**Product**
A self-priming flexible impeller pump, close coupled to an electric motor.

**Who needs it, and why**
Workshops and small process plants draw coolant, brine and dilute cleaning liquids from open tanks. Their suction pipes drain between jobs, and nobody wants to fill a pump by hand.

**Performance**
- 75 L/min at free outlet, 50 L/min at 2 bar
- Primes from 2 m below with an empty pipe
- Can be wired to pump either way
- Survives an outlet shut by mistake for 10 s
- Bearings last 20,000 h at 2 bar
- Impeller can be changed with pipes and motor in place
- Coolant and cleaners at 10 to 70 °C, brine to 30 °C; drips from above

**What it must fit**
- Existing plinths: four 9.5 mm holes, 123.8 mm across and 76.2 mm along the shaft. The plinth ends 60 mm behind the rear holes and stands at least 20 mm above the floor.
- Existing 1 NPT pipes, one from each side: port faces 120.7 mm apart, 104.8 mm above the plinth, 222.3 mm ahead of the front holes. The pipes may hang 200 N on the pump.
- NEMA 145TC motor face and shaft, 88.9 mm above the plinth, because some customers put the pump end on their own motor
- Single phase, 115 or 230 V, 60 Hz, from a fused switch on site

**Limits**
- Length 520 mm, width 260 mm, height above the plinth 240 mm
- 30 kg complete

**Business**
- 2,000 a year
- Factory cost below US$450, motor included

**Maker**
A mid-sized pump and motor builder with machining, sheet-metal, welding, grinding and paint shops. Outside suppliers offer forgings, extrusions, sand, die and investment castings, rubber and plastic moulding, pressings, sintered parts, plating, and catalogue motor, seal and bearing parts.

**Design reasoning**

**What the liquid does to the shaft**

At 1,740 rpm, 75 L/min needs 43 mL a turn before slip, so I aim for about 50. The pressure sets the side load. It acts on the impeller's projected area, 63.5 × 46 mm, so 2 bar gives 584 N. I estimate 3.9 bar behind a shut outlet, still to be tested, which gives 1,140 N.

A 1.1 kW motor gives 1,100 / 182 = 6 N m. Reversing a dry impeller is harder, because every blade must flip over. I estimate 15 N m for that and size the drive for it.

**Hanging the impeller on the motor's bearings**

One choice is a pump shaft with its own two bearings and a coupling. Between motor face and pump body there are 109 mm. The 54 mm motor shaft and a 28.5 mm seal leave 27 mm, less than two 15 mm bearings side by side. Moving the motor back would make room, but adds bearings, a housing and alignment to the cost.

The other choice is to overhang the impeller. Its middle is 146 mm ahead of the drive bearing, and the bearings are 230.5 mm apart, so the drive bearing carries 584 × 377 / 230.5 = 955 N. A 6205, rated at 14 kN, lasts (14,000 / 955)³ million turns, about 30,000 h. The overhang wins.

Just ahead of that bearing the motor shaft is 22.2 mm thick. It sees 584 N × 139 mm, or 75 MPa in bending, and 147 MPa with the outlet shut. The shoulders either side of the bearing have 0.8 mm radii, which raise the 75 MPa to about 160 MPa; ground C45 endures about 230 MPa in rotating bending.

**A stainless nose on a standard shaft**

A special stainless motor shaft would not fit customers' own motors. A 316 stub shaft therefore slides over the 145TC shaft. Two dog-point screws drive through the keyway: 15 N m at 11.1 mm radius is 1,350 N, or 54 MPa on two 4 mm tips. Two cup-point screws clamp the joint, and retaining compound guards against fretting.

The nose is 15.9 mm for a stock 5/8 in seal. Two flats drive the impeller's insert, which slides on them. With the cover off, the impeller pulls out forwards while the pipes stay on the body.

**Sweeping 50 mL a turn**

The cam is part of the bore's top. A separate cam would allow a round bore, but it needs a screw and a joint through a wall that holds brine. The cam rises 6 mm, so a turn sweeps π × (31.75² − 25.75²) × 46 mm³ = 49.9 mL, or 87 L/min.

Twelve blades stand 30° apart and the cam's land spans 40°, so one blade always separates the ports. The blade tips stand 1 mm beyond the bore and the ends are squeezed 0.2 mm each. That should close the cells well enough to move air. Straight blades work either way round.

**Keeping liquid out of the motor**

The seal's ceramic seat sits in a wearplate clamped between body and adapter. A 0.4 mm gap between those two puts the whole screw load on the wearplate and the rear O-ring. Both O-rings are squeezed 25%. A leak leaves through two windows in the adapter's neck or a drain low in its cone.

**A motor within the room allowed**

The start and run capacitors are 86 mm long. Stood on top of the frame they would reach 259 mm above the plinth, so they lie along it, and the height is 214 mm. The terminal box reaches 136 mm from the axis. A second box opposite would make 271 mm, so there is only one.

The fan cover is 182.6 mm across and hangs 2.4 mm below the foot, behind the plinth. Kept level with the foot, it would leave 3.3 mm for air around the frame instead of 5.6 mm.

**Materials and processes for 2,000 a year**

The pump head's metal parts and screws, and the stub shaft with its spacer, are 316.

- **Body:** investment cast, because cam, passages and bosses come in one piece; then milled and turned.
- **End cover:** laser cut from plate and ground, with no tool to pay off.
- **Wearplate, stub shaft, spacer, insert:** turned from bar or tube. Wearplate and shaft are also ground.
- **Adapter:** ductile iron, sand cast on one core, with drafted stock on its faces, then turned and painted. It stays outside the seal, so stainless would be wasted.
- **Frame:** rolled 4 mm steel sheet, bored after the foot is welded on. Foot, webs and terminal lid are laser cut.
- **Shields:** aluminium, gravity die cast with 2.5° draft. Stator and rotor already weigh 12.4 kg, so the shields stay light.
- **Motor shaft:** C45, turned and ground between centres.
- **Terminal box and capacitor covers:** die cast aluminium with 1° draft.
- **Fan and fan cover:** moulded nylon and drawn sheet steel.
- **Impeller:** neoprene, transfer moulded on its insert.
- **Lid gasket:** foam, cut on a steel-rule die.

Stator, rotor, start switch and governor, capacitors, bearings, seal, O-rings, terminal block, grommets and screws are bought.

**Order of assembly**

1. Weld frame, webs and foot; machine and paint; press in the stator.
2. Build up rotor, bearings and drive shield on the shaft, insert them, and pull the shields together with four through bolts.
3. Fit fan, fan cover, capacitors, covers and terminal box.
4. Fix the stub shaft, then the adapter, spacer and seal head.
5. Press the seat into the wearplate and slide it on.
6. Twist the impeller into the body, slide both on, and tighten four screws from behind.
7. Fit the end cover, close the terminal box and test wet.

**Check against the brief**

- 75 L/min free: to be tested; 87 L/min is swept before slip.
- 50 L/min at 2 bar, and priming from 2 m: to be tested.
- Either direction: two leads swap in the terminal box. Whether the motor's starting torque flips a dry impeller is to be tested; the motor set must be ordered with 15 / 6 = 2.5 times its rated torque at the start.
- 115 or 230 V: met, three leads move in the terminal box.
- Outlet shut for 10 s: to be tested, since the 3.9 bar is an estimate.
- Bearings 20,000 h: met, about 30,000 h calculated.
- Impeller change: met, four cover screws.
- Liquids, temperatures and drips: to be tested.
- Plinth holes, shaft height and port positions: met, drawn at the brief's 123.8 × 76.2 mm, 88.9 mm, and 120.7, 104.8 and 222.3 mm. The fan cover starts 20 mm behind the plinth.
- 1 NPT pipes: met. Both ports have milled taper threads, which the model draws plain like all its threads. Straight ones, as in a pipe coupling, would take the pipe but rely on sealant alone. The taper wedges the boss outwards until the pipe gives. Halfway up the thread a standard pipe's wall is 2.4 mm and the boss's 4.3 mm, so a pipe that yields at 240 MPa puts 240 × 2.4 / 4.3 = 134 MPa into the boss, where 316 yields at about 205 MPa.
- 145TC fit: met as drawn, with 0.05 mm play on the pilot. At the ends of ordinary tolerances it reaches 0.16 mm, which puts the impeller 0.08 mm off centre against 1 mm of blade interference.
- Pipe load of 200 N: met. With the shut-outlet load added, the adapter's neck sees about 6 MPa at its windows. In the foot's two webs, 4 × 45 mm each, 200 N × 260 mm gives 19 MPa. Both materials yield above 200 MPa.
- Size: met, 464 × 227 × 214 mm over screw heads, within 520 × 260 × 240 mm.
- Mass: met, 25.4 kg of 30 kg.
- US$450: not costed; bought parts and shop hours must be priced before release. The plate cover, iron adapter, rolled frame and shared bearings serve it.

One weakness comes with the type: the liquid lubricates the rubber, so the pump must not run dry beyond priming. Nothing in the model stops it when a tank runs empty. That stays open: it needs a dry-run cut-out, or the buyer must be asked to fit one on site.

design.py (build123d, millimetres) builds the pieces and their assembly, and ends with product, the parts list, where each made piece names the folder of its shop programs. Its other words: bodies: what moves as one, the first standing still; joins: how the copies of a body hold; joints: a tree, each at 0 in the pose drawn; cables: drawn only; order: each copy with the way it comes from, and how far; show: about six seconds of the product at work; stands: false if it is held, hung or bolted down; mounted: what a wall, door or bench holds; bends: pressed aside as the other moves; yearly: how many are made in a year; spec: the ratings, loads, sizes and flows of such a product. Part 1 of 2:

FILE: design.py
"""Self-priming flexible impeller pump, close coupled to a 1.5 hp motor.

Pieces on the shaft's axis have it as their Z, pointing from the fan to the end cover, and Y upward.
Pieces that sit on the motor's frame have X along that axis and Z away from it.
"""
from math import acos, cos, radians, sin, sqrt, tan

from build123d import *


# Installation sizes; stations (_AT) are measured along the shaft from the motor's bolting face
LENGTH, WIDTH, HEIGHT = 18.25 * IN, 8.875 * IN, (8 + 7 / 16) * IN
SHAFT_HEIGHT, PORT_HEIGHT = 3.5 * IN, 4.125 * IN
PORT_AT, PORT_SPAN = 5.25 * IN, 4.75 * IN
FOOT_HOLE_AT = PORT_AT - 8.75 * IN
FRONT_AT = FOOT_HOLE_AT + 10 * IN
REAR_AT = FRONT_AT - LENGTH
FOOT_HOLE_D, FOOT_ACROSS, FOOT_ALONG = 3 / 8 * IN, 4.875 * IN, 3 * IN

# NEMA 145TC face and shaft
PILOT_D, PILOT_H, BOLT_CIRCLE = 4.5 * IN, IN / 8, 5.875 * IN
MOTOR_SHAFT_D, MOTOR_SHAFT_L = 7 / 8 * IN, 2.125 * IN
KEYWAY_W, KEYWAY_L, KEYWAY_FLOOR = 3 / 16 * IN, 42, 8.5
CENTRE_DEPTH, CENTRE_ANGLE = 4, 60  # centre holes for grinding

# Motor frame and foot
FRAME_D, SHIELD_D, SHIELD_TAPER, SHIELD_L = 6.625 * IN, 166, 13, 26
FRAME_AT, FRAME_T, FRAME_BORE, SPIGOT_L = -250, 4, 162, 5
FRAME_L = -SHIELD_L - FRAME_AT
FOOT_W, FOOT_L, FOOT_T, SADDLE_L, SADDLE_LEAN = 165, 114, 4, 60, 30
SADDLE_H = (SHAFT_HEIGHT - FOOT_T - FOOT_T / 2 * sin(radians(SADDLE_LEAN))) / cos(radians(SADDLE_LEAN)) - FRAME_D / 2
FOOT_AT = FOOT_HOLE_AT - FOOT_ALONG / 2

# End shields, on sealed 6205 bearings
BEARING_BORE, BEARING_RING, BEARING_D, BEARING_W, BALL_CIRCLE, BALL_D = 25, 33.6, 52, 15, 39, 8
BEARING_R, JOURNAL_R = 1, 0.8  # the bearing's corner clears the radius of the shaft's loaded shoulders
WEB_T, RIM_T, BACK_T, CAST_R, CAST_SLOPE = 4.5, 3, 6, 3, tan(radians(2.5))
HOUSING_D, CORED_D, RELIEF_D, RELIEF, SHAFT_HOLE_D = 72, 48, 46, 1.5, 23
CLIP_BORE, CLIP_D, CLIP_T, CLIP_GROOVE, HOUSING_L = 46, 55, 2, 2.15, 22  # DIN 472 - 52 takes the thrust
CLIP_OPEN, CLIP_LUG_D, CLIP_EYE_D = 46, 6, 2.5  # degrees from eye to eye
WAVE_WASHER = 42, 51, RELIEF
STUMP_D, STUMP_L, BOLT_TAPPED = 18, 25, 17  # bosses for flange screws and through bolts
TIE_D, TIE_PITCH, TIE_L, TIE_AF, TIE_HEAD, TIE_HOLE_D, TIE_TAPPED = 5, 0.8, 240, 8, 3.5, 5.5, 11
TIE_ANGLE = 75  # the through bolts pass between the leads
POST_D, POST_CIRCLE = 10, 138  # posts that carry the fan cover
BEARINGS_AT = (-WEB_T - BEARING_W, FRAME_AT)

# Stator, rotor and start switch
CORE_AT, CORE_L, CORE_BORE, AIR_GAP, ROTOR_BORE = -140, 80, 95, 0.35, 1.25 * IN
WINDING_D, WINDING_BORE, WINDING_L, CORE_HOLE_D = 136, 100, 26, 7
SWITCH_T, CONTACT_H, CONTACT_D, GOVERNOR_D, GOVERNOR_L = 3, 4, 8, 66, 24
STATOR_SEAT, SWITCH_AT = -SHIELD_L - CORE_AT, FRAME_AT + BEARING_W

# Fan and its cover
COWL_D, COWL_L, COWL_R, SHEET = (7 + 3 / 16) * IN, 53, 10, 1.5
AXIS_Z = COWL_D / 2  # the fan cover hangs lower than the foot, which is bolted to a plinth
PANEL_D, PANEL_SUNK, PANEL_ANGLE, PANEL_R = 150, 2.5, 30, 4.5  # sunk for the screw heads
POST_END = REAR_AT + PANEL_SUNK + SHEET - FRAME_AT
VENTS, VENT_CIRCLE, VENT_L, VENT_W = 20, 90, 34, 5
FAN_AT, FAN_D, FAN_L, FAN_BORE, FAN_BLADES = -262, 120, 22, 18, 8

# Capacitor covers and terminal box
COVERS_AT, CAP_L, CAP_D, CAP_LEAN = -231, 118, 2 * IN, 30
CAP_R = 3.5  # the ends are rounded for the die
CAP_REACH = (HEIGHT - SHAFT_HEIGHT - CAP_D / 2) / cos(radians(CAP_LEAN))
BOX_L, BOX_H, BOX_R, BOX_OUT = 80, 66, 4.5, 5.25 * IN
CAP_AT, BOX_AT, BOX_RIM = COVERS_AT + CAP_L / 2, COVERS_AT + BOX_L / 2, BOX_OUT - SHEET
SKIN, BOX_WALL, FOOTING = 2.5, 3, 4  # walls, and the ears and floor that are screwed to the frame
DRAFT = 1  # the walls of covers and box lean for the die
GASKET_T, GASKET_SEAT, GASKET_SUNK = 2, 1.5, 1.4  # foam in a rebate under the lid, squeezed 30%
EAR_ANGLE, EAR_SPAN, EAR_W, EAR_REACH = 22, 52, 22, 40  # screw ears in the valley between the covers
CAN_D, CAN_L, CAN_SHIFT, PAD_SIZE = 45, 86, 10, (60, 20, 12.5)  # capacitors on foam pads
CAN_TAB = 16, 0.8, 6.3  # for 6.3 mm receptacles, half of it inside the can
CAN_Z = CAP_REACH + (CAP_D - CAN_D) / 2 - SKIN
GROMMET_AT, GROMMET_HOLE, GROMMET_BORE = -215, 16, 11
GROMMET_WALL, GROMMET_LIP, GROMMET_BARB = 1.5, 2.5, 0.7
WAYS, BLOCK_PITCH, BLOCK_ROWS, BLOCK_W, BLOCK_H = 5, 3 / 8 * IN, 8, 7 / 8 * IN, 8  # 3/8 in barrier strip
BLOCK_Y, BLOCK_Z, BLOCK_SPAN, PILLAR_D = 11, 98, (WAYS + 1) * BLOCK_PITCH, 8
CONDUIT_D, CONDUIT_Z, GLAND_BORE, GLAND_L, LEADS_D = 22, 114, 7.5, 12, 44  # entry of 1/2 in conduit size
EARTH_ANGLE, EARTH_LUG, WIRE_D = 11, (4.3, 8, 0.8), 2.5  # earthed on the frame itself

# Screws and washers
BOLT_D, BOLT_PITCH, BOLT_L, BOLT_AF, BOLT_HEAD = 3 / 8 * IN, IN / 16, IN, 9 / 16 * IN, 6
M6, M6_AF, M6_HEAD, BODY_SCREW_L, COVER_SCREW_L = 6, 10, 4, 16, 10
FLANGE_WASHER, M6_WASHER, WASHER_T = (10.5, 18), (6.4, 12), 1.6
LID_HEAD = 6.6, 2.3
M4, M4_PITCH, M4_L, M4_HEAD, M4_HOLE_D, M4_TAPPED, M4_KEY = 4, 0.7, 10, (7.6, 2.2), 4.5, 10, 2.5
STAR_WASHER, EARTH_SCREW_L = (4.3, 8, 1), 6  # its teeth lock the screw and earth the cover under it
LID_SCREW_D, LID_SCREW_PITCH, LID_SCREW_L, LID_SLOT = 3.5, IN / 32, 8, 1  # 6-32 UNC with a slot
BOLT_HOLE_D, M6_HOLE_D, LID_HOLE_D = 10.5, 6.6, 4
M6_PITCH, M6_TAPPED = 1, 8.5
SET_D, SET_PITCH, SET_L, SET_KEY = IN / 4, IN / 20, 3 / 8 * IN, IN / 8  # 1/4-20 UNC
DOG_D, DOG_L = 4, 3.2

# Fits, broken edges and lead-ins for rubber
PLAY, TIGHT, CHAMFER, LEAD_H, LEAD_L = 0.05, 0.05, 0.5, 0.7, 2
JOURNAL_D, ROTOR_SEAT_D, SPIGOT_D = BEARING_BORE + 0.01, ROTOR_BORE + TIGHT, FRAME_BORE - PLAY  # journals k5

# Pump head
HEAD_D, HEAD_PITCH, LUG_R, BOSS_D = 82, 60, 7.5, 40  # large enough for the 1 NPT ports
COVER_T = 3.75  # 4 mm plate, ground on the inside
COVER_AT = FRONT_AT - M6_HEAD - COVER_T
BODY_L = 2 * (COVER_AT - PORT_AT)
BODY_AT = COVER_AT - BODY_L
PORT_RISE = PORT_HEIGHT - SHAFT_HEIGHT
BOSS_BLEND = 1  # a sharp cast corner would tear
NPT_D, NPT_PITCH = 33.2, IN / 11.5  # 1 NPT taper thread (ASME B1.20.1), drawn plain at its size in the port's face
NPT_L, NPT_BORE, NPT_BORED = 20, (1 + 5 / 32) * IN, 25  # the drill size of 1 NPT
THROAT_D, THROAT_END = 28, 21  # ball-ended passages that stop either side of the cam's land
BORE_D, CAM_RISE, CAM_LAND, RAMP_R = 63.5, 6, 40, 20  # land in degrees; sweeps 50 mL a turn, 87 L/min
RING_ID, RING_CORD, GROOVE_W, GROOVE_DEPTH = 68, 2, 2.8, 1.5  # O-ring 68 x 2
GROOVE_D = RING_ID + RING_CORD
REGISTER_D, REGISTER_DEPTH, GAP = 76, 2, 0.4  # a gap behind the body keeps the screws' load on the wearplate

# Wearplate, and a seal of the standard 5/8 in size with a cup-mounted seat
PLATE_T, PLATE_HUB_D, PLATE_L, PLATE_WEB, PLATE_HOLE_D = 4, 42, 11, 2.5, 18
CUP_D, CUP_L, CUP_WALL, SEAT_L = 1.25 * IN, 8, 1.5, 10.3
SEAL_D, SEAL_L, SEAL_BORE = 31, 18.2, 18  # at its working length
CUP_SQUEEZE, TAIL_SQUEEZE, TAIL_L = 0.35, 0.6, 7
FACE_D, FACE_L, FACE_PROUD = 24, 5, 2  # carbon ring
SPRING_D, SPRING_WIRE, SPRING_SEAT, SPRING_L, SPRING_FREE = 29, 2, 2, 9, 17  # presses with about 38 N
PLATE_D, PLATE_AT = REGISTER_D - PLAY, BODY_AT + REGISTER_DEPTH
SEAT_AT = PLATE_AT - PLATE_WEB
SEAL_AT = SEAT_AT - SEAT_L - SEAL_L

# Adapter
ADAPTER_L = BODY_AT - GAP
FLANGE_T, SMALL_FLANGE_T, SMALL_FLANGE_OVER, EDGE_R = 9.5, 8, 0.75, 3
SMALL_FLANGE_AT = ADAPTER_L - SMALL_FLANGE_T
CONE_D, CONE_BLEND, NECK_D, NECK_AT = 124, 6, 64, 68
WALL, PILOT_DEPTH = 6, 4.5
RECESS_DEPTH = PLATE_T - REGISTER_DEPTH - GAP
CONE_SLOPE = (CONE_D - NECK_D) / 2 / (NECK_AT - FLANGE_T)
WINDOW_AT, WINDOW_L, WINDOW_H = 82, 22, 11
DRAIN_AT, DRAIN_D = 25, 10
DRAIN = Plane((0, CONE_SLOPE * (DRAIN_AT - FLANGE_T) - CONE_D / 2, DRAIN_AT), z_dir=(0, -1, CONE_SLOPE))

# Stub shaft, spacer and impeller
STUB_AT, SOCKET_OD, SOCKET_D, SOCKET_DEPTH = 0.37 * IN, 42, 22.25, 46
SOCKET_DRILL, SOCKET_DRILLED, DRILL_POINT = 22, 47, 4
SET_STATIONS, DOG_ANGLE, CUP_ANGLE = (12, 34), 90, 180
DRIVE_D, DRIVE_AF, FLAT_L, FLAT_RUNOUT, SHOULDER_R = 16, IN / 2, 45, 6.5, 1.5
NOSE_D, NOSE_AF = 5 / 8 * IN, DRIVE_AF - 2 * PLAY  # for the 5/8 in seal
SPACER_D, SPACER_BORE, SPACER_L = 30, 22, 15
STEP_D, STEP_R = SPACER_BORE - 2 * PLAY, 2.5  # the shaft stays thick under the spacer, against fatigue
SPACER_AT = SEAL_AT - SPACER_L
IMPELLER_D, HUB_D, BLADES, END_SQUEEZE = 65.5, 39, 12, 0.2  # 70 Shore A; the tips lift at about 2.7 bar
IMPELLER_AT, IMPELLER_L = PLATE_AT - END_SQUEEZE, COVER_AT - PLATE_AT + 2 * END_SQUEEZE
BLADE_ROOT, BLADE_TIP, BEAD_D, ROOT_R = 4.5, 2, 4, 1.5
INSERT_D, INSERT_L = 22, 43
INSERT_SUNK = (IMPELLER_L - INSERT_L) / 2
SOCKET_L, STUB_L = SPACER_AT - STUB_AT, IMPELLER_AT + INSERT_SUNK + INSERT_L - STUB_AT
STEP_L = SOCKET_L + SPACER_L - STEP_R

UP = (Align.CENTER, Align.CENTER, Align.MIN)
DOWN = (Align.CENTER, Align.CENTER, Align.MAX)


def polar(r, angle):
    return r * cos(radians(angle)), r * sin(radians(angle))


def corners(w, h):
    return [(w / 2, h / 2), (w / 2, -h / 2), (-w / 2, -h / 2), (-w / 2, h / 2)]


def radial(angle, r, z):
    """A place at radius r whose Z points away from the shaft, and whose X lies along it."""
    return Plane((*polar(r, angle), z), x_dir=(0, 0, 1), z_dir=polar(1, angle)).location


BOLTS = [polar(BOLT_CIRCLE / 2, 45 + 90 * k) for k in range(4)]
TIES = [polar(BOLT_CIRCLE / 2, TIE_ANGLE + 90 * k) for k in range(4)]
POSTS = [polar(POST_CIRCLE / 2, 45 + 90 * k) for k in range(4)]
SWITCH_SCREWS = [polar((HOUSING_D + BEARING_D) / 4, a) for a in (0, 180)]
HEAD_SCREWS = corners(HEAD_PITCH, HEAD_PITCH)
LID_SCREWS = corners(BOX_L - 2 * BOX_R, BOX_H - 2 * BOX_R)
FOOT_HOLES = corners(FOOT_ALONG, FOOT_ACROSS)
SADDLE = [radial(270 + a, (FRAME_D + SADDLE_H) / 2, FOOT_AT) * Rot(-90, 0, 0) for a in (-SADDLE_LEAN, SADDLE_LEAN)]
BOX = radial(180, 0, BOX_AT)
CAPS = [radial(90 - CAP_LEAN, 0, CAP_AT), radial(90 + CAP_LEAN, 0, CAP_AT) * Rot(0, 0, 180)]
CANS = [radial(90 + a, 0, CAP_AT + CAN_SHIFT) for a in (-CAP_LEAN, CAP_LEAN)]
EARS = [Rot(EAR_ANGLE, 0, 0) * Pos(x, 0, FRAME_D / 2 + FOOTING) for x in (-EAR_SPAN / 2, EAR_SPAN / 2)]
BOX_FEET = [Pos(x, 0, FRAME_D / 2 + FOOTING) for x in (-BLOCK_SPAN / 2, BLOCK_SPAN / 2)]
BLOCK_FEET = [Pos(x, BLOCK_Y, BLOCK_Z) for x in (-BLOCK_SPAN / 2, BLOCK_SPAN / 2)]
EARTH = Rot(EARTH_ANGLE, 0, 0) * Pos(0, 0, FRAME_D / 2)
CONDUIT = Pos(0, -BOX_H / 2, BOX_RIM) * Rot(90 + DRAFT, 0, 0) * Pos(0, CONDUIT_Z - BOX_RIM)
FRAME_SCREWS = [*(cap * ear for cap in CAPS for ear in EARS), *(BOX * foot for foot in BOX_FEET)]
GROMMETS = [*(radial(90 + a, FRAME_D / 2, GROMMET_AT) for a in (-CAP_LEAN, CAP_LEAN)), BOX * Pos(0, 0, FRAME_D / 2)]
PORTS = [Plane((s * PORT_SPAN / 2, PORT_RISE, BODY_L / 2), z_dir=(s, 0, 0)) for s in (1, -1)]


def half_section(*points):
    """The section of a round piece through (r, z), or (r, z, corner radius), to revolve about Z."""
    with BuildSketch(Plane.XZ, mode=Mode.PRIVATE) as section:
        Polygon(*[p[:2] for p in points], align=None)
        for r, z, radius in (p for p in points if len(p) == 3):
            fillet(section.vertices().sort_by_distance((r, z))[0], radius)
    return section.sketch


def head_outline(over=0.0):
    """Outline of cover, body and small flange: flanks tangent to the barrel and to four screw lugs."""
    r = HEAD_D / 2 + over
    flank = acos((HEAD_D / 2 - LUG_R) / (HEAD_PITCH / sqrt(2)))
    with BuildSketch(mode=Mode.PRIVATE) as outline:
        Polygon(*[polar(r / cos(flank if k % 2 else radians(45) - flank), 45 * k) for k in range(8)], align=None)
        fillet(outline.vertices().sort_by_distance((0, 0))[4:], LUG_R + over)
        fillet(outline.vertices().sort_by_distance((0, 0))[:4], r)
    return outline.sketch


def chamber_outline(stock=0.0):
    """The bore with its cam on top: a concentric land between two straight ramps."""
    r, cam = BORE_D / 2 - stock, BORE_D / 2 - CAM_RISE - stock
    peak, (dx, dy) = cam / cos(radians(CAM_LAND / 2)), polar(BORE_D, -CAM_LAND / 2)
    with BuildSketch(mode=Mode.PRIVATE) as outline:
        Polygon((0, peak), (-dx, peak + dy), (0, -BORE_D), (dx, peak + dy), align=None)
        Circle(r, mode=Mode.INTERSECT)
        fillet(outline.vertices().group_by(Axis.Y)[-2], RAMP_R - stock)
        fillet(outline.vertices().group_by(Axis.Y)[-1], cam)
    return outline.sketch


def tapped_hole(d, pitch, depth):
    Hole(d / 2, depth)
    Hole(round(d - pitch, 1) / 2, depth + 2 * pitch)


# The pump

def small_flange():
    with BuildPart() as flange:
        with BuildSketch(Plane.XY.offset(SMALL_FLANGE_AT)):
            add(head_outline(SMALL_FLANGE_OVER))
        extrude(amount=SMALL_FLANGE_T)
        fillet(flange.edges().group_by(Axis.Z)[0], EDGE_R)
    return flange.part


def adapter_core():
    """The cored room inside cone and neck, with both windows."""
    neck, mouth = NECK_D / 2 - WALL, PILOT_D / 2 - WALL
    knee = NECK_AT - WALL / 4
    with BuildPart() as core:
        revolve(half_section((0, 0), (mouth, 0), (mouth, knee - (mouth - neck) / CONE_SLOPE, WALL),
                             (neck, knee, WALL), (neck, ADAPTER_L), (0, ADAPTER_L)))
        with BuildSketch(Plane.YZ), Locations((0, WINDOW_AT)):
            SlotOverall(WINDOW_L, WINDOW_H, rotation=90)
        extrude(amount=NECK_D / 2 + 2 * WALL, both=True)
    return core.part


def make_adapter():
    with BuildPart() as adapter:
        revolve(half_section(
            (0, 0), (FRAME_D / 2, 0), (FRAME_D / 2, FLANGE_T, EDGE_R), (CONE_D / 2, FLANGE_T, CONE_BLEND),
            (NECK_D / 2, NECK_AT, EDGE_R), (NECK_D / 2, SMALL_FLANGE_AT, EDGE_R), (REGISTER_D / 2, SMALL_FLANGE_AT),
            (REGISTER_D / 2, ADAPTER_L), (0, ADAPTER_L)))
        add(small_flange())
        add(adapter_core(), mode=Mode.SUBTRACT)
        # Register and bolt holes for the NEMA 145TC face
        Cylinder((PILOT_D + PLAY) / 2, PILOT_DEPTH, align=UP, mode=Mode.SUBTRACT)
        with Locations(*BOLTS):
            Cylinder(BOLT_HOLE_D / 2, FLANGE_T, align=UP, mode=Mode.SUBTRACT)
        with Locations((0, 0, ADAPTER_L)):
            Hole(REGISTER_D / 2, RECESS_DEPTH)
            with Locations(*HEAD_SCREWS):
                Hole(M6_HOLE_D / 2, SMALL_FLANGE_T)
        with Locations(DRAIN):
            Hole(DRAIN_D / 2, 2 * WALL)
    return adapter.part


def body_outside(stock=0.0):
    with BuildPart() as outside:
        with BuildSketch(Plane.XY.offset(-stock)):
            add(head_outline())
        extrude(amount=BODY_L + 2 * stock)
        with BuildSketch(Plane.YZ), Locations((PORT_RISE, BODY_L / 2)):
            Circle(BOSS_D / 2)
        extrude(amount=PORT_SPAN / 2 + stock, both=True)
        fillet(outside.edges(Select.NEW), BOSS_BLEND)
    return outside.part


def throat():
    """The passage from a port's face into the chamber."""
    depth = PORT_SPAN / 2 - THROAT_END
    with BuildPart() as passage:
        Cylinder(THROAT_D / 2, depth, align=DOWN)
        with Locations((0, 0, -depth)):
            Sphere(THROAT_D / 2)
    return passage.part


def make_body():
    with BuildPart() as body:
        add(body_outside())
        # Chamber, the wearplate's register, O-ring grooves and screw holes
        extrude(chamber_outline(), BODY_L, mode=Mode.SUBTRACT)
        Cylinder(REGISTER_D / 2, REGISTER_DEPTH, align=UP, mode=Mode.SUBTRACT)
        with BuildSketch(Plane.XY.offset(REGISTER_DEPTH), Plane.XY.offset(BODY_L - GROOVE_DEPTH)):
            Circle((GROOVE_D + GROOVE_W) / 2)
            Circle((GROOVE_D - GROOVE_W) / 2, mode=Mode.SUBTRACT)
        extrude(amount=GROOVE_DEPTH, mode=Mode.SUBTRACT)
        with Locations(Rot(180, 0, 0), Pos(0, 0, BODY_L)), Locations(*HEAD_SCREWS):
            tapped_hole(M6, M6_PITCH, M6_TAPPED)
        passage = throat()
        with Locations(*PORTS):  # 1 NPT
            Hole(NPT_D / 2, NPT_L)
            Hole(NPT_BORE / 2, NPT_BORED)
            add(passage, mode=Mode.SUBTRACT)
    return body.part


def make_end_cover():
    with BuildPart() as cover:
        extrude(head_outline(), COVER_T)
        with Locations(*HEAD_SCREWS):
            Hole(M6_HOLE_D / 2)
    return cover.part


def make_wearplate():
    """Z = 0 is the face that the impeller rubs on."""
    rim, hub, cup, hole = PLATE_D / 2, PLATE_HUB_D / 2, CUP_D / 2, PLATE_HOLE_D / 2
    with BuildPart() as plate:
        revolve(half_section(
            (hole, 0), (hole, -PLATE_WEB), (cup, -PLATE_WEB), (cup, LEAD_L - PLATE_L), (cup + LEAD_H, -PLATE_L),
            (hub, -PLATE_L), (hub, -PLATE_T, SHOULDER_R), (rim, -PLATE_T), (rim, 0)))
        chamfer(plate.edges().filter_by(GeomType.CIRCLE).group_by(SortBy.RADIUS)[-1], CHAMFER)
    return plate.part

def make_stub_shaft():
    nose, socket, bore, drill = NOSE_D / 2, SOCKET_OD / 2, SOCKET_D / 2, SOCKET_DRILL / 2
    with BuildPart() as shaft:
        # Socket for the 7/8 in NEMA 145TC shaft, shoulder, and nose with a lead-in for the seal
        revolve(half_section(
            (0, SOCKET_DRILLED + DRILL_POINT), (drill, SOCKET_DRILLED), (drill, SOCKET_DEPTH), (bore, SOCKET_DEPTH),
            (bore, 0), (socket, 0), (socket, SOCKET_L), (STEP_D / 2, SOCKET_L, SHOULDER_R), (STEP_D / 2, STEP_L),
            (nose, STEP_L, STEP_R), (nose, STUB_L - LEAD_L), (nose - LEAD_H, STUB_L), (0, STUB_L)))
        rims = shaft.edges().filter_by(GeomType.CIRCLE)
        chamfer([e for e in rims if e.radius > socket - CHAMFER or e.arc_center.Z < CHAMFER], CHAMFER)
        # Drive flats and set screw holes
        with BuildSketch(Plane.XZ), Locations((0, STUB_L)), GridLocations(NOSE_AF + DRIVE_D, 1, 2, 1):
            RectangleRounded(DRIVE_D, 2 * (FLAT_L + FLAT_RUNOUT), FLAT_RUNOUT)
        extrude(amount=nose, both=True, mode=Mode.SUBTRACT)
        with Locations(*[radial(a, socket, z) for a in (DOG_ANGLE, CUP_ANGLE) for z in SET_STATIONS]):
            Hole(SET_D / 2, socket)
    return shaft.part

def make_spacer():
    with BuildPart() as spacer:
        Cylinder(SPACER_D / 2, SPACER_L, align=UP)
        Hole(SPACER_BORE / 2)
        chamfer(spacer.edges().group_by(Axis.Z)[0].sort_by(SortBy.RADIUS)[0], SHOULDER_R)
    return spacer.part


def drive_outline():
    """The double-flat hole that slides on the shaft's nose."""
    with BuildSketch(mode=Mode.PRIVATE) as outline:
        Circle(DRIVE_D / 2)
        Rectangle(DRIVE_AF, 2 * DRIVE_D, mode=Mode.INTERSECT)
    return outline.sketch


def make_impeller_insert():
    with BuildPart() as insert:
        Cylinder(INSERT_D / 2, INSERT_L, align=UP)  # knurled for the bond
        extrude(drive_outline(), INSERT_L, mode=Mode.SUBTRACT)
    return insert.part


def make_impeller():
    """As moulded, with straight blades; bore and cam bend them back."""
    bead = (IMPELLER_D - BEAD_D) / 2
    with BuildPart() as impeller:
        with BuildSketch() as star:
            Circle(HUB_D / 2)
            with PolarLocations(0, BLADES):
                Polygon((HUB_D / 2 - 1, -BLADE_ROOT / 2), (bead, -BLADE_TIP / 2),
                        (bead, BLADE_TIP / 2), (HUB_D / 2 - 1, BLADE_ROOT / 2), align=None)
            with PolarLocations(bead, BLADES):
                Circle(BEAD_D / 2)
            fillet([v for v in star.vertices() if Vector(v).length < bead], ROOT_R)
            Circle(INSERT_D / 2, mode=Mode.SUBTRACT)
        extrude(amount=IMPELLER_L)
    return impeller.part


# The motor

def make_frame():
    with BuildPart() as frame:
        Cylinder(FRAME_D / 2, FRAME_L, align=UP)
        Hole(FRAME_D / 2 - FRAME_T)
        Cylinder(FRAME_BORE / 2, 2 * SPIGOT_L, align=UP, mode=Mode.SUBTRACT)
        with Locations((0, 0, FRAME_L)):
            Hole(FRAME_BORE / 2, STATOR_SEAT)
        chamfer([frame.edges().group_by(Axis.Z)[end].sort_by(SortBy.RADIUS)[0] for end in (0, -1)], CHAMFER)
        with Locations((0, 0, -FRAME_AT)):
            with Locations(*GROMMETS):
                Hole(GROMMET_HOLE / 2, 2 * FRAME_T)
            with Locations(*FRAME_SCREWS, BOX * EARTH):
                Hole(M4 / 2, M4_L)
    return frame.part


def make_foot():
    with BuildPart() as foot:
        Box(FOOT_L, FOOT_W, FOOT_T, align=UP)
        with Locations(*FOOT_HOLES):  # NEMA 56 foot
            Hole(FOOT_HOLE_D / 2)
    return foot.part


def make_foot_web():
    """It points at the shaft; the weld fills the wedge under its square edge."""
    with BuildPart() as web:
        with BuildSketch():
            Trapezoid(SADDLE_L, SADDLE_H, 90 - SADDLE_LEAN)
        extrude(amount=FOOT_T / 2, both=True)
    return web.part


def shield_room(stock=0.0):
    """The cast inside of the drive shield, round its bearing housing and eight bosses."""
    end, top = SHIELD_L + SPIGOT_L + stock, WEB_T + HOUSING_L + stock
    wall, housing, core = FRAME_BORE / 2 - RIM_T - SHIELD_L * CAST_SLOPE, HOUSING_D / 2, CORED_D / 2
    with BuildPart() as room:
        revolve(half_section(
            (0, -end), (wall + (end - WEB_T) * CAST_SLOPE, -end), (wall, -WEB_T), (housing, -WEB_T),
            (housing - (top - WEB_T) * CAST_SLOPE, -top), (core + top * CAST_SLOPE, -top), (core, -WEB_T), (0, -WEB_T)))
        with Locations(*BOLTS, *TIES):
            Cone(STUMP_D / 2, STUMP_D / 2 + STUMP_L * CAST_SLOPE, STUMP_L, align=DOWN, mode=Mode.SUBTRACT)
        flanks = [e for e in room.edges(Select.NEW) if e.bounding_box().size.Z > CAST_R]
        fillet(flanks, CAST_R)
        fillet(room.edges().group_by(Axis.Z)[-1], CAST_R / 2)
    return room.part


def make_drive_shield():
    """Z = 0 is the NEMA 145TC bolting face."""
    end = -SHIELD_L - SPIGOT_L
    with BuildPart() as shield:
        revolve(half_section(
            (0, end), (SPIGOT_D / 2, end), (SPIGOT_D / 2, -SHIELD_L), (FRAME_D / 2, -SHIELD_L, CHAMFER),
            (FRAME_D / 2, -SHIELD_TAPER), (SHIELD_D / 2, 0), (PILOT_D / 2, 0), (PILOT_D / 2, PILOT_H), (0, PILOT_H)))
        add(shield_room(), mode=Mode.SUBTRACT)
        Hole(SHAFT_HOLE_D / 2)
        with Locations((0, 0, -WEB_T)):
            Cylinder(BEARING_D / 2, HOUSING_L, align=DOWN, mode=Mode.SUBTRACT)
            Cylinder(RELIEF_D / 2, RELIEF, align=UP, mode=Mode.SUBTRACT)
        with Locations((0, 0, BEARINGS_AT[0])):
            Cylinder(CLIP_D / 2, CLIP_GROOVE, align=DOWN, mode=Mode.SUBTRACT)
        with Locations(*BOLTS):
            tapped_hole(BOLT_D, BOLT_PITCH, BOLT_TAPPED)
        with Locations(*TIES), Locations(Pos(0, 0, -STUMP_L) * Rot(180, 0, 0)):
            tapped_hole(TIE_D, TIE_PITCH, TIE_TAPPED)
    return shield.part


def shield_posts():
    length = -POST_END - BACK_T
    root = POST_D / 2 + length * CAST_SLOPE
    post = half_section((0, -length), (POST_D / 2, -length), (root, 0, CAST_R), (root + CAST_R, 0), (0, CAST_R))
    return [Pos(*p, -BACK_T) * revolve(post, mode=Mode.PRIVATE) for p in POSTS]


def rear_blank(rim, stock=0.0):
    """Back, bearing housing and posts of the rear shield, within the points of its rim."""
    lip, top = SPIGOT_L + stock, BEARING_W + stock
    wall, housing, core = FRAME_BORE / 2 - RIM_T, HOUSING_D / 2, CORED_D / 2
    with BuildPart() as blank:
        revolve(half_section(
            (0, -BACK_T), *rim, (wall + lip * CAST_SLOPE, lip), (wall, 0, CAST_R / 2), (housing, 0, CAST_R),
            (housing - top * CAST_SLOPE, top), (core + top * CAST_SLOPE, top), (core, 0, CAST_R), (0, 0)))
        add(shield_posts())
    return blank.part


def make_rear_shield():
    """Z = 0 bears on the frame's end."""
    with BuildPart() as shield:
        add(rear_blank([(FRAME_D / 2, -BACK_T), (FRAME_D / 2, 0), (SPIGOT_D / 2, 0), (SPIGOT_D / 2, SPIGOT_L)]))
        Hole(SHAFT_HOLE_D / 2)
        with Locations(*TIES):
            Hole(TIE_HOLE_D / 2)
        with Locations((0, 0, BEARING_W)):
            Hole(BEARING_D / 2, BEARING_W + RELIEF)
            with Locations(*SWITCH_SCREWS):
                tapped_hole(M4, M4_PITCH, M4_TAPPED)
        with Locations(*POSTS), Locations(Pos(0, 0, POST_END) * Rot(180, 0, 0)):
            tapped_hole(M4, M4_PITCH, M4_TAPPED)
    return shield.part


# Diameter and front end of each step, from the fan forward
SHAFT_STEPS = [(FAN_BORE + 2 * TIGHT, FAN_AT), (MOTOR_SHAFT_D, FRAME_AT), (JOURNAL_D, FRAME_AT + BEARING_W),
               (ROTOR_SEAT_D, BEARINGS_AT[0]), (JOURNAL_D, -WEB_T), (MOTOR_SHAFT_D, MOTOR_SHAFT_L)]
SHAFT_PROFILE = [(d / 2, z) for (_, start), (d, end) in zip([(0, FAN_AT - FAN_L), *SHAFT_STEPS], SHAFT_STEPS)
                 for z in (start, end)]
SHAFT_ROOTS = SHAFT_PROFILE[-4::2]  # the inside corners either side of the drive bearing


def make_motor_shaft():
    """Knurled under the fan; the front end is the NEMA 145TC shaft with its keyway."""
    tail, centre = FAN_AT - FAN_L, CENTRE_DEPTH * tan(radians(CENTRE_ANGLE / 2))
    with BuildPart() as shaft:
        steps = [(*p, JOURNAL_R) if p in SHAFT_ROOTS else p for p in SHAFT_PROFILE]
        revolve(half_section((0, tail + CENTRE_DEPTH), (centre, tail), *steps,
                             (centre, MOTOR_SHAFT_L), (0, MOTOR_SHAFT_L - CENTRE_DEPTH)))
        chamfer([f.outer_wire().edge() for f in shaft.faces().filter_by(Plane.XY)], CHAMFER)
        with BuildSketch(Plane.XZ.offset(-KEYWAY_FLOOR)), Locations((0, MOTOR_SHAFT_L)):
            SlotOverall(2 * KEYWAY_L, KEYWAY_W, rotation=90)
        extrude(amount=-KEYWAY_W, mode=Mode.SUBTRACT)
    return shaft.part


def make_fan():
    """Straight blades on a disc cool either way round."""
    with BuildPart() as fan:
        with BuildSketch():
            Circle(FAN_BORE / 2 + 1.4 * SKIN)
        extrude(amount=FAN_L, taper=DRAFT)
        with BuildSketch(), PolarLocations((FAN_D + FAN_BORE) / 4, FAN_BLADES):
            Rectangle((FAN_D - FAN_BORE) / 2 - SKIN, 0.9 * SKIN)
        extrude(amount=FAN_L, taper=DRAFT)
        Cylinder(FAN_D / 2, SKIN, align=UP)
        fillet(fan.edges(Select.NEW), SKIN / 4)
        Hole(FAN_BORE / 2)
    return fan.part


def cowl_form(inset=0.0, length=COWL_L):
    """The fan cover's outside, or its inside, as a solid."""
    rim, panel = COWL_D / 2 - inset, PANEL_D / 2 + inset * tan(radians(PANEL_ANGLE / 2))
    return revolve(half_section(
        (0, PANEL_SUNK + inset), (panel, PANEL_SUNK + inset, PANEL_R + inset),
        (panel + PANEL_SUNK / tan(radians(PANEL_ANGLE)), inset, PANEL_R - inset),
        (rim, inset, COWL_R - inset), (rim, length), (0, length)), mode=Mode.PRIVATE)


def make_fan_cover():
    with BuildPart() as cover:
        add(cowl_form())
        add(cowl_form(SHEET), mode=Mode.SUBTRACT)
        with BuildSketch():
            with PolarLocations(VENT_CIRCLE / 2, VENTS):
                SlotOverall(VENT_L, VENT_W)
            with Locations(*POSTS):
                Circle(M4_HOLE_D / 2)
        extrude(amount=COWL_R, mode=Mode.SUBTRACT)
    return cover.part


def barrel(over=0.0):
    """The frame's outside, which covers and box sit on."""
    return Cylinder(FRAME_D / 2 + over, FRAME_L, rotation=(0, 90, 0), mode=Mode.PRIVATE)


def hood(inset=0.0):
    """A capacitor cover's outside, or its inside, as a solid."""
    r, slope, top = CAP_D / 2 - inset, tan(radians(DRAFT)), CAP_REACH + CAP_D
    (y, z), x = polar(r, DRAFT), CAP_L / 2 - inset + CAP_REACH * slope
    with BuildPart() as form:
        with BuildSketch(Plane.YZ):
            with BuildLine():
                base = y + (CAP_REACH + z) * slope
                sides = Polyline((-y, CAP_REACH + z), (-base, 0), (base, 0), (y, CAP_REACH + z))
                ThreePointArc(sides @ 1, (0, CAP_REACH + r), sides @ 0)
            make_face()
        extrude(amount=CAP_L, both=True)
        with BuildSketch(Plane.XZ):
            Trapezoid(2 * x, top, 90 - DRAFT, align=(Align.CENTER, Align.MIN))
        extrude(amount=CAP_D, both=True, mode=Mode.INTERSECT)
        ends = form.faces().sort_by(Axis.X)
        fillet([e for f in (ends[0], ends[-1]) for e in f.edges() if e.center().Z > 1], CAP_R - inset)
    return form.part


def cover_casting():
    with BuildPart() as cover:
        with BuildSketch(Plane.XY.offset(FRAME_D / 2 - 3 * FOOTING)), GridLocations(EAR_SPAN, 1, 2, 1):
            RectangleRounded(EAR_W, EAR_REACH, CAST_R, align=(Align.CENTER, Align.MAX))
        extrude(amount=5 * FOOTING, taper=3 * DRAFT)
        add(barrel(FOOTING), mode=Mode.INTERSECT)
        add(hood())
        fillet(cover.edges(Select.NEW), SKIN / 2)
        add([hood(SKIN), barrel()], mode=Mode.SUBTRACT)
    return cover.part


def make_capacitor_cover():
    with BuildPart() as cover:
        add(cover_casting())
        with Locations(*EARS):
            Hole(M4_HOLE_D / 2, M4_L)
    return cover.part


def box_mouth(over=0.0):
    """The terminal box's opening between its corner bosses."""
    wall, boss = BOX_WALL - over, 2 * BOX_R - over
    with BuildSketch(mode=Mode.PRIVATE) as mouth:
        Rectangle(BOX_L - 2 * wall, BOX_H - 2 * boss)
        Rectangle(BOX_L - 2 * boss, BOX_H - 2 * wall)
        fillet(mouth.vertices(), SKIN)
    return mouth.sketch


def box_room():
    """The inside of the terminal box, round its corner bosses and two pillars."""
    with BuildPart() as room:
        with BuildSketch(-Plane.XY.offset(BOX_RIM)):
            add(box_mouth())
        extrude(amount=BOX_RIM / 2, taper=1.4 * DRAFT)
        add(barrel(FOOTING), mode=Mode.SUBTRACT)
        with Locations(*BLOCK_FEET):
            Cone(PILLAR_D / 2 + 1, PILLAR_D / 2, 2 * PILLAR_D, align=DOWN, mode=Mode.SUBTRACT)
        fillet(room.faces().sort_by_distance((0, 0, FRAME_D / 2))[0].edges(), 1)
    return room.part


def box_casting():
    with BuildPart() as box:
        with BuildSketch(-Plane.XY.offset(BOX_RIM)):
            RectangleRounded(BOX_L, BOX_H, BOX_R)
        extrude(amount=BOX_RIM / 2, taper=DRAFT)
        add([box_room(), barrel()], mode=Mode.SUBTRACT)
        extrude(Pos(0, 0, BOX_RIM) * box_mouth(GASKET_SEAT), -GASKET_SUNK, mode=Mode.SUBTRACT)
        with BuildSketch(-Plane.XY.offset(FRAME_D / 2 + FOOTING + 1)):
            Circle(LEADS_D / 2)
        extrude(amount=3 * FOOTING, taper=-2 * DRAFT, mode=Mode.SUBTRACT)
    return box.part


def make_terminal_box():
    with BuildPart() as box:
        add(box_casting())
        with Locations(*BOX_FEET):
            Hole(M4_HOLE_D / 2)
        with Locations(CONDUIT):
            Hole(CONDUIT_D / 2, 2 * BOX_WALL)
        with Locations(*BLOCK_FEET):
            tapped_hole(M4, M4_PITCH, M4_TAPPED)
        with Locations((0, 0, BOX_RIM)), Locations(*LID_SCREWS):
            tapped_hole(LID_SCREW_D, LID_SCREW_PITCH, LID_SCREW_L)
    return box.part


def make_terminal_lid():
    with BuildPart() as lid:
        with BuildSketch():
            RectangleRounded(BOX_L, BOX_H, BOX_R)
        extrude(amount=SHEET)
        with Locations(*LID_SCREWS):
            Hole(LID_HOLE_D / 2)
    return lid.part


def make_lid_gasket():
    with BuildPart() as gasket:
        extrude(box_mouth(GASKET_SEAT), GASKET_T)
    return gasket.part


# Bought parts

def make_stator():
    with BuildPart() as stator:
        with BuildSketch():
            Circle((FRAME_BORE + 2 * TIGHT) / 2)
            Circle(CORE_BORE / 2, mode=Mode.SUBTRACT)
            with Locations(*TIES):
                Circle(CORE_HOLE_D / 2, mode=Mode.SUBTRACT)
        extrude(amount=CORE_L)
        with BuildSketch(Plane.XZ), Locations(((WINDING_D + WINDING_BORE) / 4, CORE_L / 2)):
            RectangleRounded((WINDING_D - WINDING_BORE) / 2, CORE_L + 2 * WINDING_L, WINDING_L / 4)
        revolve()
    return stator.part


def make_bearing():
    """The inner ring with its raceway, and the outer ring with its row of balls."""
    with BuildPart() as inner:
        add(make_ring(BEARING_BORE, BEARING_RING, BEARING_W))
        fillet(inner.edges().filter_by(GeomType.CIRCLE).group_by(SortBy.RADIUS)[0], BEARING_R)
        with Locations((0, 0, BEARING_W / 2)):
            Torus(BALL_CIRCLE / 2, BALL_D / 2 + PLAY, mode=Mode.SUBTRACT)
    with BuildPart() as outer:
        add(make_ring(BEARING_RING + 2 * PLAY, BEARING_D, BEARING_W))
        with Locations((0, 0, BEARING_W / 2)):
            Torus(BALL_CIRCLE / 2, BALL_D / 2)
    return inner.part, outer.part


def make_circlip():
    x, y = polar(CLIP_BORE / 2, 90 - CLIP_OPEN / 2)
    with BuildPart() as clip:
        add(make_ring(CLIP_BORE, CLIP_D, CLIP_T))
        with Locations((0, y)):
            Box(2 * x, y, CLIP_T, align=UP, mode=Mode.SUBTRACT)
        with Locations((-x, y), (x, y)):
            Cylinder(CLIP_LUG_D / 2, CLIP_T, align=UP)
            Hole(CLIP_EYE_D / 2)
    return clip.part


def make_start_switch():
    """The fixed contacts, which the governor holds shut until it is up to speed."""
    with BuildPart() as switch:
        add(make_ring(BEARING_D + 1, HOUSING_D, SWITCH_T))
        with Locations(*SWITCH_SCREWS):
            Hole(M4_HOLE_D / 2)
        with Locations(Rot(0, 0, 90)), Locations(*SWITCH_SCREWS):
            Cylinder(CONTACT_D / 2, SWITCH_T + CONTACT_H, align=UP)
    return switch.part


def make_capacitor():
    with BuildPart() as can:
        Cylinder(CAN_D / 2, CAN_L, rotation=(0, 90, 0))
        with Locations((-CAN_L / 2, 0)), GridLocations(1, CAN_D / 3, 1, 2):
            Box(*CAN_TAB)
    return can.part


def make_pad():
    with BuildPart() as pad:
        Box(*PAD_SIZE, align=UP)
    return pad.part


def make_grommet(hole, bore, wall, length):
    """A cup that is pushed in from outside until its barb springs out behind the wall."""
    neck, mouth = hole / 2, hole / 2 - GROMMET_WALL
    with BuildPart() as grommet:
        revolve(half_section(
            (bore / 2, -length), (neck - 1, -length), (neck + GROMMET_BARB, -wall), (neck, -wall), (neck, 0),
            (neck + GROMMET_LIP, 0), (mouth, 1), (mouth, GROMMET_LIP - length), (bore / 2, GROMMET_LIP - length)))
    return grommet.part

def make_terminal_block():
    with BuildPart() as block:
        Box(WAYS * BLOCK_PITCH, BLOCK_W, BLOCK_H, align=UP)
        Box(BLOCK_SPAN + PILLAR_D, BLOCK_W, SKIN, align=UP)
        with GridLocations(BLOCK_SPAN, 1, 2, 1):
            Hole(M4_HOLE_D / 2)
        with Locations((0, 0, BLOCK_H)), GridLocations(BLOCK_PITCH, BLOCK_ROWS, WAYS, 2):
            Cylinder(BLOCK_PITCH / 3, SKIN, align=UP)
    return block.part


def make_round_screw(d, length, head, recess):
    with BuildPart() as screw:
        Cylinder(head[0] / 2, head[1], align=UP)
        fillet(screw.edges().sort_by(Axis.Z)[-1], 0.9 * head[1])
        Cylinder(d / 2, length, align=DOWN)
        extrude(Pos(0, 0, head[1] / 2) * recess, head[1], mode=Mode.SUBTRACT)
    return screw.part


def make_hex_screw(d, length, across, head):
    with BuildPart() as screw:
        with BuildSketch():
            RegularPolygon(across / 2, 6, major_radius=False, rotation=30)
        extrude(amount=head)
        Cone(across / 2 + head * sqrt(3), across / 2 - 0.2, head, align=UP, mode=Mode.INTERSECT)
        Cylinder(d / 2, length, align=DOWN)
        chamfer(screw.edges().sort_by(Axis.Z)[0], d / 10)
    return screw.part


def make_ring(bore, d, length):
    with BuildPart() as ring:
        Cylinder(d / 2, length, align=UP)
        Hole(bore / 2)
    return ring.part


def make_set_screw(*point):
    """ASME B18.3, 1/4-20 x 3/8, standing on its point."""
    with BuildPart() as screw:
        revolve(half_section(*point, (SET_D / 2, SET_L), (0, SET_L)))
        with BuildSketch(Plane.XY.offset(SET_L)):
            RegularPolygon(SET_KEY / 2, 6, major_radius=False)
        extrude(amount=-SET_KEY, mode=Mode.SUBTRACT)
    return screw.part


def make_o_ring():
    with BuildPart() as ring:
        Torus((RING_ID + RING_CORD) / 2, RING_CORD / 2)
    return ring.part

def make_seal_bellows():
    """At its working length: the tail grips the shaft, the head holds the carbon ring."""
    tail, bore, face, rim = NOSE_D / 2 - TAIL_SQUEEZE, SEAL_BORE / 2, FACE_D / 2, SEAL_D / 2
    head, end, floor = SPRING_SEAT + SPRING_L, SEAL_L - FACE_PROUD, SEAL_L - FACE_L
    with BuildPart() as bellows:
        revolve(half_section(
            (tail, 0), (rim, 0), (rim, SPRING_SEAT), (face, SPRING_SEAT), (face, head), (rim, head), (rim, end),
            (face, end), (face, floor), (bore, floor), (bore, TAIL_L), (tail, TAIL_L)))
    return bellows.part


def make_seat_cup():
    with BuildPart() as cup:
        Cylinder(CUP_D / 2 + CUP_SQUEEZE, CUP_L, align=DOWN)
        Hole(FACE_D / 2)
        with Locations((0, 0, -CUP_WALL)):
            Cylinder(CUP_D / 2 - CUP_WALL, CUP_L, align=DOWN, mode=Mode.SUBTRACT)
    return cup.part


def station(x):
    """The place of a piece on the shaft's axis."""
    return Pos(x, 0, AXIS_Z) * Plane.YZ.location


if __name__ == "__main__":
    web, cap_cover = make_foot_web(), make_capacitor_cover()
    capacitor, pad, o_ring, star_washer = make_capacitor(), make_pad(), make_o_ring(), make_ring(*STAR_WASHER)
    grommet = make_grommet(GROMMET_HOLE, GROMMET_BORE, FRAME_T, FRAME_T + GROMMET_LIP)
    inner_ring, outer_ring = make_bearing()
    lid_screw = make_round_screw(LID_SCREW_D, LID_SCREW_L, LID_HEAD, Rectangle(2 * LID_HEAD[0], LID_SLOT))
    m4_screw, earth_screw = [make_round_screw(M4, length, M4_HEAD, RegularPolygon(M4_KEY / 2, 6, major_radius=False))
                             for length in (M4_L, EARTH_SCREW_L)]
    tie = make_hex_screw(TIE_D, TIE_L, TIE_AF, TIE_HEAD)
    flange_washer, body_washer = make_ring(*FLANGE_WASHER, WASHER_T), make_ring(*M6_WASHER, WASHER_T)
    flange_screw = make_hex_screw(BOLT_D, BOLT_L, BOLT_AF, BOLT_HEAD)
    body_screw = make_hex_screw(M6, BODY_SCREW_L, M6_AF, M6_HEAD)
    cover_screw = make_hex_screw(M6, COVER_SCREW_L, M6_AF, M6_HEAD)
    dog_screw = make_set_screw((0, 0), (DOG_D / 2, 0), (DOG_D / 2, DOG_L), (SET_D / 2, DOG_L))
    cup_screw = make_set_screw((0, SET_D / 6), (SET_D / 4, 0), (SET_D / 2, SET_D / 4))
    motor, backward, in_crown = station(0), Rot(0, 180, 0), Pos(0, 0, CAN_Z)
    stub, behind = station(STUB_AT), station(SMALL_FLANGE_AT) * backward
    assembly = Compound(children=[
        station(FRAME_AT) * make_frame(),  # Frame-1
        *[motor * place * web for place in SADDLE],  # Foot web
        Pos(FOOT_AT, 0, AXIS_Z - SHAFT_HEIGHT) * make_foot(),  # Foot-1
        station(CORE_AT) * make_stator(),  # Stator-1
        *[motor * place * grommet for place in GROMMETS],  # Grommet
        motor * make_drive_shield(),  # Drive shield-1
        motor * make_motor_shaft(),  # Motor shaft-1
        station(CORE_AT) * make_ring(ROTOR_BORE, CORE_BORE - 2 * AIR_GAP, CORE_L),  # Rotor-1
        station(SWITCH_AT + SWITCH_T + CONTACT_H) * make_ring(ROTOR_BORE, GOVERNOR_D, GOVERNOR_L),  # Governor-1
        *[station(x) * inner_ring for x in BEARINGS_AT],  # Bearing inner ring
        *[station(x) * outer_ring for x in BEARINGS_AT],  # Bearing outer ring
        station(BEARINGS_AT[0] - CLIP_T) * make_circlip(),  # Circlip-1
        station(FRAME_AT - RELIEF) * make_ring(*WAVE_WASHER),  # Wave washer-1
        station(FRAME_AT) * make_rear_shield(),  # Rear shield-1
        station(SWITCH_AT) * make_start_switch(),  # Start switch-1
        *[station(SWITCH_AT + SWITCH_T) * Pos(*p) * m4_screw for p in SWITCH_SCREWS],  # Casing screw
        *[station(FRAME_AT - BACK_T) * Pos(*p) * backward * tie for p in TIES],  # Through bolt
        station(FAN_AT) * backward * make_fan(),  # Fan-1
        station(REAR_AT) * make_fan_cover(),  # Fan cover-1
        *[station(REAR_AT + PANEL_SUNK) * Pos(*p) * backward * m4_screw for p in POSTS],  # Casing screw
        *[motor * place * Pos(0, 0, FRAME_D / 2) * pad for place in CANS],  # Capacitor pad
        motor * CANS[0] * in_crown * capacitor,  # Run capacitor-1
        motor * CANS[1] * in_crown * capacitor,  # Start capacitor-1
        *[motor * place * cap_cover for place in CAPS],  # Capacitor cover
        motor * BOX * make_terminal_box(),  # Terminal box-1
        *[motor * place * star_washer for place in FRAME_SCREWS],  # Toothed washer
        *[motor * place * Pos(0, 0, STAR_WASHER[2]) * m4_screw for place in FRAME_SCREWS],  # Casing screw
        motor * BOX * CONDUIT * make_grommet(CONDUIT_D, GLAND_BORE, BOX_WALL, GLAND_L),  # Cable gland-1
        motor * BOX * Pos(0, BLOCK_Y, BLOCK_Z) * make_terminal_block(),  # Terminal block-1
        *[motor * BOX * place * Pos(0, 0, SKIN) * m4_screw for place in BLOCK_FEET],  # Casing screw
        motor * BOX * EARTH * make_ring(*EARTH_LUG),  # Earth lug-1
        motor * BOX * EARTH * Pos(0, 0, EARTH_LUG[2]) * earth_screw,  # Earth screw-1
        motor * BOX * Pos(0, 0, BOX_RIM - GASKET_T) * make_lid_gasket(),  # Lid gasket-1
        motor * BOX * Pos(0, 0, BOX_RIM) * make_terminal_lid(),  # Terminal lid-1
        *[motor * BOX * Pos(*p, BOX_OUT) * lid_screw for p in LID_SCREWS],  # Lid screw
        stub * make_stub_shaft(),  # Stub shaft-1
        *[stub * radial(DOG_ANGLE, KEYWAY_FLOOR, z) * dog_screw for z in SET_STATIONS],  # Dog set screw
        *[stub * radial(CUP_ANGLE, MOTOR_SHAFT_D / 2, z) * cup_screw for z in SET_STATIONS],  # Cup set screw
        station(0) * make_adapter(),  # Adapter-1
        *[station(FLANGE_T) * Pos(*p) * flange_washer for p in BOLTS],  # Flange washer
        *[station(FLANGE_T) * Pos(*p, WASHER_T) * flange_screw for p in BOLTS],  # Flange screw
        station(SPACER_AT) * make_spacer(),  # Spacer-1
        station(SEAL_AT) * make_seal_bellows(),  # Seal bellows-1
        station(SEAL_AT + SPRING_SEAT) * make_ring(SPRING_D - 2 * SPRING_WIRE, SPRING_D, SPRING_L),  # Seal spring-1
        station(SEAL_AT + SEAL_L - FACE_L) * make_ring(SEAL_BORE, FACE_D, FACE_L),  # Carbon ring-1
        station(SEAT_AT - SEAT_L) * make_ring(SEAL_BORE, CUP_D - 2 * CUP_WALL, SEAT_L - CUP_WALL),  # Ceramic seat-1
        station(SEAT_AT) * make_seat_cup(),  # Seat cup-1
        station(PLATE_AT) * make_wearplate(),  # Wearplate-1
        station(BODY_AT) * make_body(),  # Body-1
        *[station(x) * o_ring for x in (PLATE_AT + GROOVE_DEPTH / 2, COVER_AT - GROOVE_DEPTH / 2)],  # O-ring
        *[behind * Pos(*p) * body_washer for p in HEAD_SCREWS],  # Body washer
        *[behind * Pos(*p, WASHER_T) * body_screw for p in HEAD_SCREWS],  # Body screw
        station(IMPELLER_AT + INSERT_SUNK) * make_impeller_insert(),  # Impeller insert-1
        station(IMPELLER_AT) * make_impeller(),  # Impeller-1
        station(COVER_AT) * make_end_cover(),  # End cover-1
        *[station(COVER_AT) * Pos(*p, COVER_T) * cover_screw for p in HEAD_SCREWS],  # Cover screw
    ])


def copies(name, count=4, first=1):
    return [f"{name}-{first + k}" for k in range(count)]


def bought(name, grams, material="steel", finish="zinc steel", **more):
    return {"bought": name, "grams": grams, "material": material, "finish": finish, **more}


def thread(d, pitch, start, end):
    return [{"male": True, "d": d, "pitch": pitch, "from": [0, 0, start], "to": [0, 0, end]}]


def put_on(names, places, travel):
    """Steps that bring each copy in along the Z of its place."""
    return [{"put": [name], "from": Plane(station(0) * place).z_dir, "travel": travel}
            for name, place in zip(names, places)]


def lead(*places, colour="black"):
    """A wire through places in the motor's coordinates."""
    spots = [(station(0) * place).position for place in places]
    ways = [(b - a).normalized() for a, b in zip([spots[0], *spots], [*spots[1:], spots[-1]])]
    return {"d": WIRE_D, "finish": f"{colour} plastic", "through": [["frame", p, way] for p, way in zip(spots, ways)]}


def terminal(way, row):
    """Down onto a screw of the block: row 1 takes the supply, row -1 the motor's own leads."""
    x, y = (way - (WAYS + 1) / 2) * BLOCK_PITCH, BLOCK_Y + row * BLOCK_ROWS / 2
    return [BOX * Pos(x, y, BLOCK_Z + BLOCK_H + SKIN + z) for z in (BLOCK_H, 0)]


def supply(k, way):
    return [*[BOX * CONDUIT * Pos(*polar(WIRE_D, 210 - 120 * k), z) for z in (1, -GLAND_L)], *terminal(way, 1)]


def stator_lead(k, way):
    x, y = polar(1.3 * WIRE_D, 160 + 360 * k / len(STATOR_LEADS))
    return [*winding(165 + 5 * k)[::-1], *[GROMMETS[2] * Pos(x, y, z) for z in (-3 * FRAME_T, FRAME_T)],
            *[BOX * Pos(x, y - BLOCK_ROWS, BLOCK_Z + z) for z in (0, 2 * BLOCK_H)], *terminal(way, -1)]


def inward(k, side):
    return [GROMMETS[k] * Pos(0, side * y, z) for y, z in ((WIRE_D, 7), (WIRE_D, -FRAME_T), (8, -11))]


def can_tab(k, side):
    return CANS[k] * Pos(-(CAN_L + CAN_TAB[0]) / 2, side * CAN_D / 6, CAN_Z)


def winding(angle):
    return [radial(angle, (WINDING_D + WINDING_BORE) / 4, CORE_AT - WINDING_L - z) for z in (6, 0)]


def contact(angle):
    return [radial(angle, HOUSING_D / 2 + r, SWITCH_AT + SWITCH_T / 2) for r in (0, 12)]


# P1 leads through the protector to P2 and to half the main winding, which ends at T2; the other half is T3 to T4.
# T5 to T8 is the auxiliary winding with the run capacitor and, while the start switch is shut, the start capacitor.
# It is wired for 230 V. For 115 V, T3 and T8 move to way 2, and T2 to way 4. Swapping T5 and T8 reverses it.
STATOR_LEADS = {"P1": 1, "P2": 2, "T2": 3, "T3": 3, "T8": 3, "T4": 4, "T5": 4}
SUPPLY = {"black": 1, "white": 4, "green and yellow": 5}
LEADS = [
    *[lead(*supply(k, way), colour=colour) for k, (colour, way) in enumerate(SUPPLY.items())],
    *[lead(*stator_lead(k, way)) for k, way in enumerate(STATOR_LEADS.values())],
    lead(*[BOX * EARTH * Pos(EARTH_LUG[1] / 2, 0, z) for z in (1, GLAND_L)], *terminal(5, -1),
         colour="green and yellow"),
    *[lead(can_tab(0, side), *inward(0, side), *winding(90 - CAP_LEAN - 10 * side)) for side in (1, -1)],
    lead(*contact(80), *winding(85)),
    lead(can_tab(1, 1), *inward(1, 1), *contact(100)[::-1]),
    lead(can_tab(1, -1), *inward(1, -1), *winding(100 + CAP_LEAN)),
]
PAINT = "light grey paint"  # masked on fits, threads and screw seats, which carry the earth from the frame
EPDM = {"material": "rubber EPDM", "finish": "black rubber"}
NBR = {"material": "rubber NBR", "finish": "black rubber"}
SEAL = f"mechanical seal head for a 5/8 in shaft, carbon and NBR, stainless spring {SPRING_FREE} mm free"
SEAT = "ceramic seal seat in an NBR cup, for a 5/8 in shaft and a 1-1/4 in bore"
STAINLESS = {"material": "stainless steel 316", "finish": "stainless steel"}
SET_SCREW = {"material": "alloy steel 42CrMo4", "threads": thread(SET_D, SET_PITCH, SET_L, DOG_L)}  # hardened
SEAL_HEAD = ["Seal bellows-1", "Seal spring-1", "Carbon ring-1"]
ON_SHAFT = ["Rotor-1", "Governor-1", *copies("Bearing inner ring", 2), "Fan-1"]
